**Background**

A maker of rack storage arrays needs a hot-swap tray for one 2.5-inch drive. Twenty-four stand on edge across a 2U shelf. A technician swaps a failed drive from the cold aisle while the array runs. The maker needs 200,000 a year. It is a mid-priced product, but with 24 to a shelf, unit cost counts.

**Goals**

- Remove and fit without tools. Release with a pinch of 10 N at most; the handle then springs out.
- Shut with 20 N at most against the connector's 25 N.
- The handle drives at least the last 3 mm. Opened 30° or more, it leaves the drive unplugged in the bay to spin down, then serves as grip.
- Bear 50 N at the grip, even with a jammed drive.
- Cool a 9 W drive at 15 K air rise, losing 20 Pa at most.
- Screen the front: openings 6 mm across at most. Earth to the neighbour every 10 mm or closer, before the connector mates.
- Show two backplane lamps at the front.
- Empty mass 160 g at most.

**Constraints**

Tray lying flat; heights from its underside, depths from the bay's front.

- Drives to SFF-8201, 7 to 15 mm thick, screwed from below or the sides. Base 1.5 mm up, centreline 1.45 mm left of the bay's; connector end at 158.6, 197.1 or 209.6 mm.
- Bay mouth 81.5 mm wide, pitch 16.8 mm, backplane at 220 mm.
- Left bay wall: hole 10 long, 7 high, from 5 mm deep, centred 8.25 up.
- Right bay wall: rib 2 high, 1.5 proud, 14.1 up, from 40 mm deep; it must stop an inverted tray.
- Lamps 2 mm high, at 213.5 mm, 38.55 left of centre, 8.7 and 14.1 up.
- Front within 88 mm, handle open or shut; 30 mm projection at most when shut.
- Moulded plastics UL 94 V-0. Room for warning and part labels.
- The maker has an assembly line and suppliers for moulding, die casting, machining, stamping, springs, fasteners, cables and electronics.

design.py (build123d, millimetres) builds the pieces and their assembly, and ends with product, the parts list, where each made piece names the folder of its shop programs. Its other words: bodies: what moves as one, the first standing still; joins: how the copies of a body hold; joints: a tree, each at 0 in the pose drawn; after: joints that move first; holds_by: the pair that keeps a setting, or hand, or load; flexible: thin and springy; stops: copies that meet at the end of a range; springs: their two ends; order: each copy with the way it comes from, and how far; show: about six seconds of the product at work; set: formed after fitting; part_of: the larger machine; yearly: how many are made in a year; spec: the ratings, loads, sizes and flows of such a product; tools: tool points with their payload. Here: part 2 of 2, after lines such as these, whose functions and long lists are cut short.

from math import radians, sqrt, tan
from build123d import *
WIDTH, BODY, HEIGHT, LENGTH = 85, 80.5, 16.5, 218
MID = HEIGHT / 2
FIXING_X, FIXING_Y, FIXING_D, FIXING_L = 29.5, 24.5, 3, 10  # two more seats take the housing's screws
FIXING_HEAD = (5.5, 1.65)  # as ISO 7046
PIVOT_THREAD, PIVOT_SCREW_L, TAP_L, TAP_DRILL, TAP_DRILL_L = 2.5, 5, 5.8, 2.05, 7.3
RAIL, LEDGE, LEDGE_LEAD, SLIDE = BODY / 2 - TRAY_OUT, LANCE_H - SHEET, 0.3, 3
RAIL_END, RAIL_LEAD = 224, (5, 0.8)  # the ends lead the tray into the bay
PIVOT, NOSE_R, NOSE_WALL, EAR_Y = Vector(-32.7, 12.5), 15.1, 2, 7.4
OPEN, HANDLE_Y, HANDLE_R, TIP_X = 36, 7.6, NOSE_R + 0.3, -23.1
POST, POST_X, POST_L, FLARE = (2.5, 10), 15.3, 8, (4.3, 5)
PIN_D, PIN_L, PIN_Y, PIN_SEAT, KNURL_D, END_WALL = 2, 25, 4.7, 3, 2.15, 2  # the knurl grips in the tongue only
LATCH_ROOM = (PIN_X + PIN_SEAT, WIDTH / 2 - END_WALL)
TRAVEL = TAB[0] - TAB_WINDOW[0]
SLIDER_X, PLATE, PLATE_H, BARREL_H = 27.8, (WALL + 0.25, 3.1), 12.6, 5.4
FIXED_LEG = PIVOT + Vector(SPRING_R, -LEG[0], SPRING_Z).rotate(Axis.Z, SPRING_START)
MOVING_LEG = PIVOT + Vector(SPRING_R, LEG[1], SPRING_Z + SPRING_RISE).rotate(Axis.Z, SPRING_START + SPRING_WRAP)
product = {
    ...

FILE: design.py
    "pieces": {
        "Tray": {"folder": "tray", "material": "galvanised steel DX51D", "finish": "zinc steel"},
        "Left rail": {"folder": "left_rail", "material": "PC-ABS V0", "finish": "black plastic"},
        "Right rail": {"folder": "right_rail", "material": "PC-ABS V0", "finish": "black plastic"},
        "Housing": {"folder": "housing", "material": "PC-ABS V0", "finish": "black plastic"},
        "Shield": {"folder": "shield", "material": "galvanised steel DX51D", "finish": "zinc steel", "set": True},
        "EMI spring": {"folder": "emi_spring", "material": "stainless spring steel 301", "finish": "stainless steel", "flexible": True},
        "Lower light pipe": {"folder": "lower_light_pipe", "material": "PC V0", "finish": "clear"},
        "Upper light pipe": {"folder": "upper_light_pipe", "material": "PC V0", "finish": "clear"},
        "Handle": {"folder": "handle", "material": "PBT-GF30 V0", "finish": "black plastic"},
        "Latch": {"folder": "latch", "material": "PA6 V0", "finish": "#b8407c plastic"},
        "Latch spring": {"folder": "latch_spring", "material": "stainless spring steel 301", "finish": "stainless steel"},
        "Handle spring": {"folder": "handle_spring", "material": "stainless spring steel 301", "finish": "stainless steel"},
        "Pivot post": {"folder": "pivot_post", "material": "cold-heading steel C10C", "finish": "zinc steel", "set": True},
        "Warning label": {"folder": "warning_label", "material": "PET", "finish": "#ecd820 plastic"},
        "Part label": {"folder": "part_label", "material": "PET", "finish": "white plastic"},
        "Guide pin": {"bought": f"pin {PIN_D} x {PIN_L}, one end knurled to {KNURL_D}", "material": "stainless steel 303", "finish": "stainless steel"},
        "Pivot screw, nylon patch": {"bought": f"ISO7380 M{PIVOT_THREAD}x{PIVOT_SCREW_L}", "finish": "zinc steel"},
        "Housing screw": {"bought": f"countersunk thread-forming screw for plastics {FIXING_D} x {FIXING_L}", "material": "bolt steel 23MnB4", "finish": "zinc steel",
                          "threads": [{"male": True, "d": FIXING_D, "pitch": -1.3, "from": [0, 0, -FIXING_HEAD[1]], "to": [0, 0, -FIXING_L]}]},
    },
    "bodies": {"frame": ["Tray-1"], "handle": ["Handle-1", "Guide pin-1"], "latch": ["Latch-1"]},
    "joins": [["Left rail-1", "Tray-1", "snap"], ["Right rail-1", "Tray-1", "snap"], ["Housing-1", "Tray-1", "snap"],
              ["Pivot post-1", "Tray-1", "stake"], ["Shield-1", "EMI spring-1", "stake"], ["Guide pin-1", "Handle-1", "press"],
              ["Warning label-1", "Housing-1", "glue"], ["Part label-1", "Tray-1", "glue"]],  # the labels are self-adhesive
    "joints": [
        # The handle can be pressed 0.4 degrees past shut, and needs the latch drawn only to open
        {"name": "swing", "type": "hinge", "on": "frame", "moves": "handle", "at": [PIVOT.X, PIVOT.Y, MID], "axis": [0, 0, -1],
         "range": [0, OPEN], "after": {"release": TRAVEL}, "holds_by": ["Latch-1", "Housing-1"]},
        {"name": "release", "type": "slide", "on": "handle", "moves": "latch", "at": [SLIDER_X, PIN_Y, MID], "axis": [-1, 0, 0], "range": [0, TRAVEL]},
    ],
    "stops": [{"joint": "swing", "at": OPEN, "between": ["Handle-1", "Housing-1"]},
              {"joint": "release", "at": 0, "between": ["Latch-1", "Handle-1"]},
              {"joint": "release", "at": TRAVEL, "between": ["Latch-1", "Handle-1"]}],
    "springs": [{"copy": "Latch spring-1", "from": ["handle", [LATCH_ROOM[0], PIN_Y, MID]], "to": ["latch", [SLIDER_X, PIN_Y, MID]]},
                {"copy": "Handle spring-1", "from": ["frame", FIXED_LEG], "to": ["handle", MOVING_LEG]}],
    "order": [
        {"put": ["Tray-1"]},
        {"put": ["Pivot post-1"], "from": [0, 0, 1], "travel": 15},
        {"group": "shield", "steps": [{"put": ["Shield-1"]}, {"put": ["EMI spring-1"], "path": [[0, -0.5, 0], [0, 0, 10]]}]},
        {"put": ["@shield"], "from": [0, 0, 1], "travel": 20},
        {"group": "lever", "steps": [
            {"put": ["Handle-1"]},
            {"put": ["Latch-1"], "from": [0, 1, 0], "travel": 20},
            {"put": ["Latch spring-1"], "from": [0, 1, 0], "travel": 10},
            {"put": ["Guide pin-1"], "from": [1, 0, 0], "travel": 30}]},
        # Spring and hub go on the post in plain view; turning the handle toward shut winds the spring, and the housing goes over both
        {"put": ["Handle spring-1"], "from": [0, 0, 1], "travel": 20},
        {"put": ["@lever"], "from": [0, 0, 1], "travel": 20},
        {"put": ["Housing-1"], "from": [0, 0, 1], "travel": 25},
        {"put": ["Pivot screw, nylon patch-1"], "from": [0, 0, 1], "travel": 20},
        {"put": ["Housing screw-1", "Housing screw-2"], "from": [0, 0, -1], "travel": 15},
        # The left rail carries the pipes, and their tips enter the nose as it slides home
        {"group": "left side", "steps": [{"put": ["Left rail-1"]}, {"put": ["Lower light pipe-1", "Upper light pipe-1"], "from": [1, 0, 0], "travel": 5}]},
        {"put": ["@left side"], "path": [[0, SLIDE, 0], [-2, 0, 0], [0, 6, 0], [-10, 0, 0]]},
        {"put": ["Right rail-1"], "path": [[0, SLIDE, 0], [12, 0, 0]]},
        {"put": ["Warning label-1"], "from": [0, 0, 1], "travel": 5},
        {"put": ["Part label-1"], "path": [[3, 0, 0], [0, 0, 15]]},
    ],

    "show": [{"move": {"release": TRAVEL}, "seconds": 0.7}, {"move": {"swing": OPEN}, "seconds": 1.3}, {"move": {"release": 0}, "seconds": 0.8},
             {"move": {"release": TRAVEL}, "seconds": 0.7}, {"move": {"swing": 0}, "seconds": 1.8}, {"move": {"release": 0}, "seconds": 0.7}],
    "spec": {"size": [WIDTH, RAIL_END + POST_L, None],
             "loads": [{"on": "Handle-1", "newtons": 50, "way": [0, -1, 0], "at": [POST_X, 0, MID]}],
             "mates": [["Right rail-1", "drive 2.5 bay"]],  # the pocket lies between this rail's blocks and the collars of the tray's left wall
             "swap": {"pull": [0, -1, 0], "grip": "Handle-1", "release": "release", "tools": False},
             "air": {"in": [0, -1, 0], "watts": 9, "rise": 15}},
}
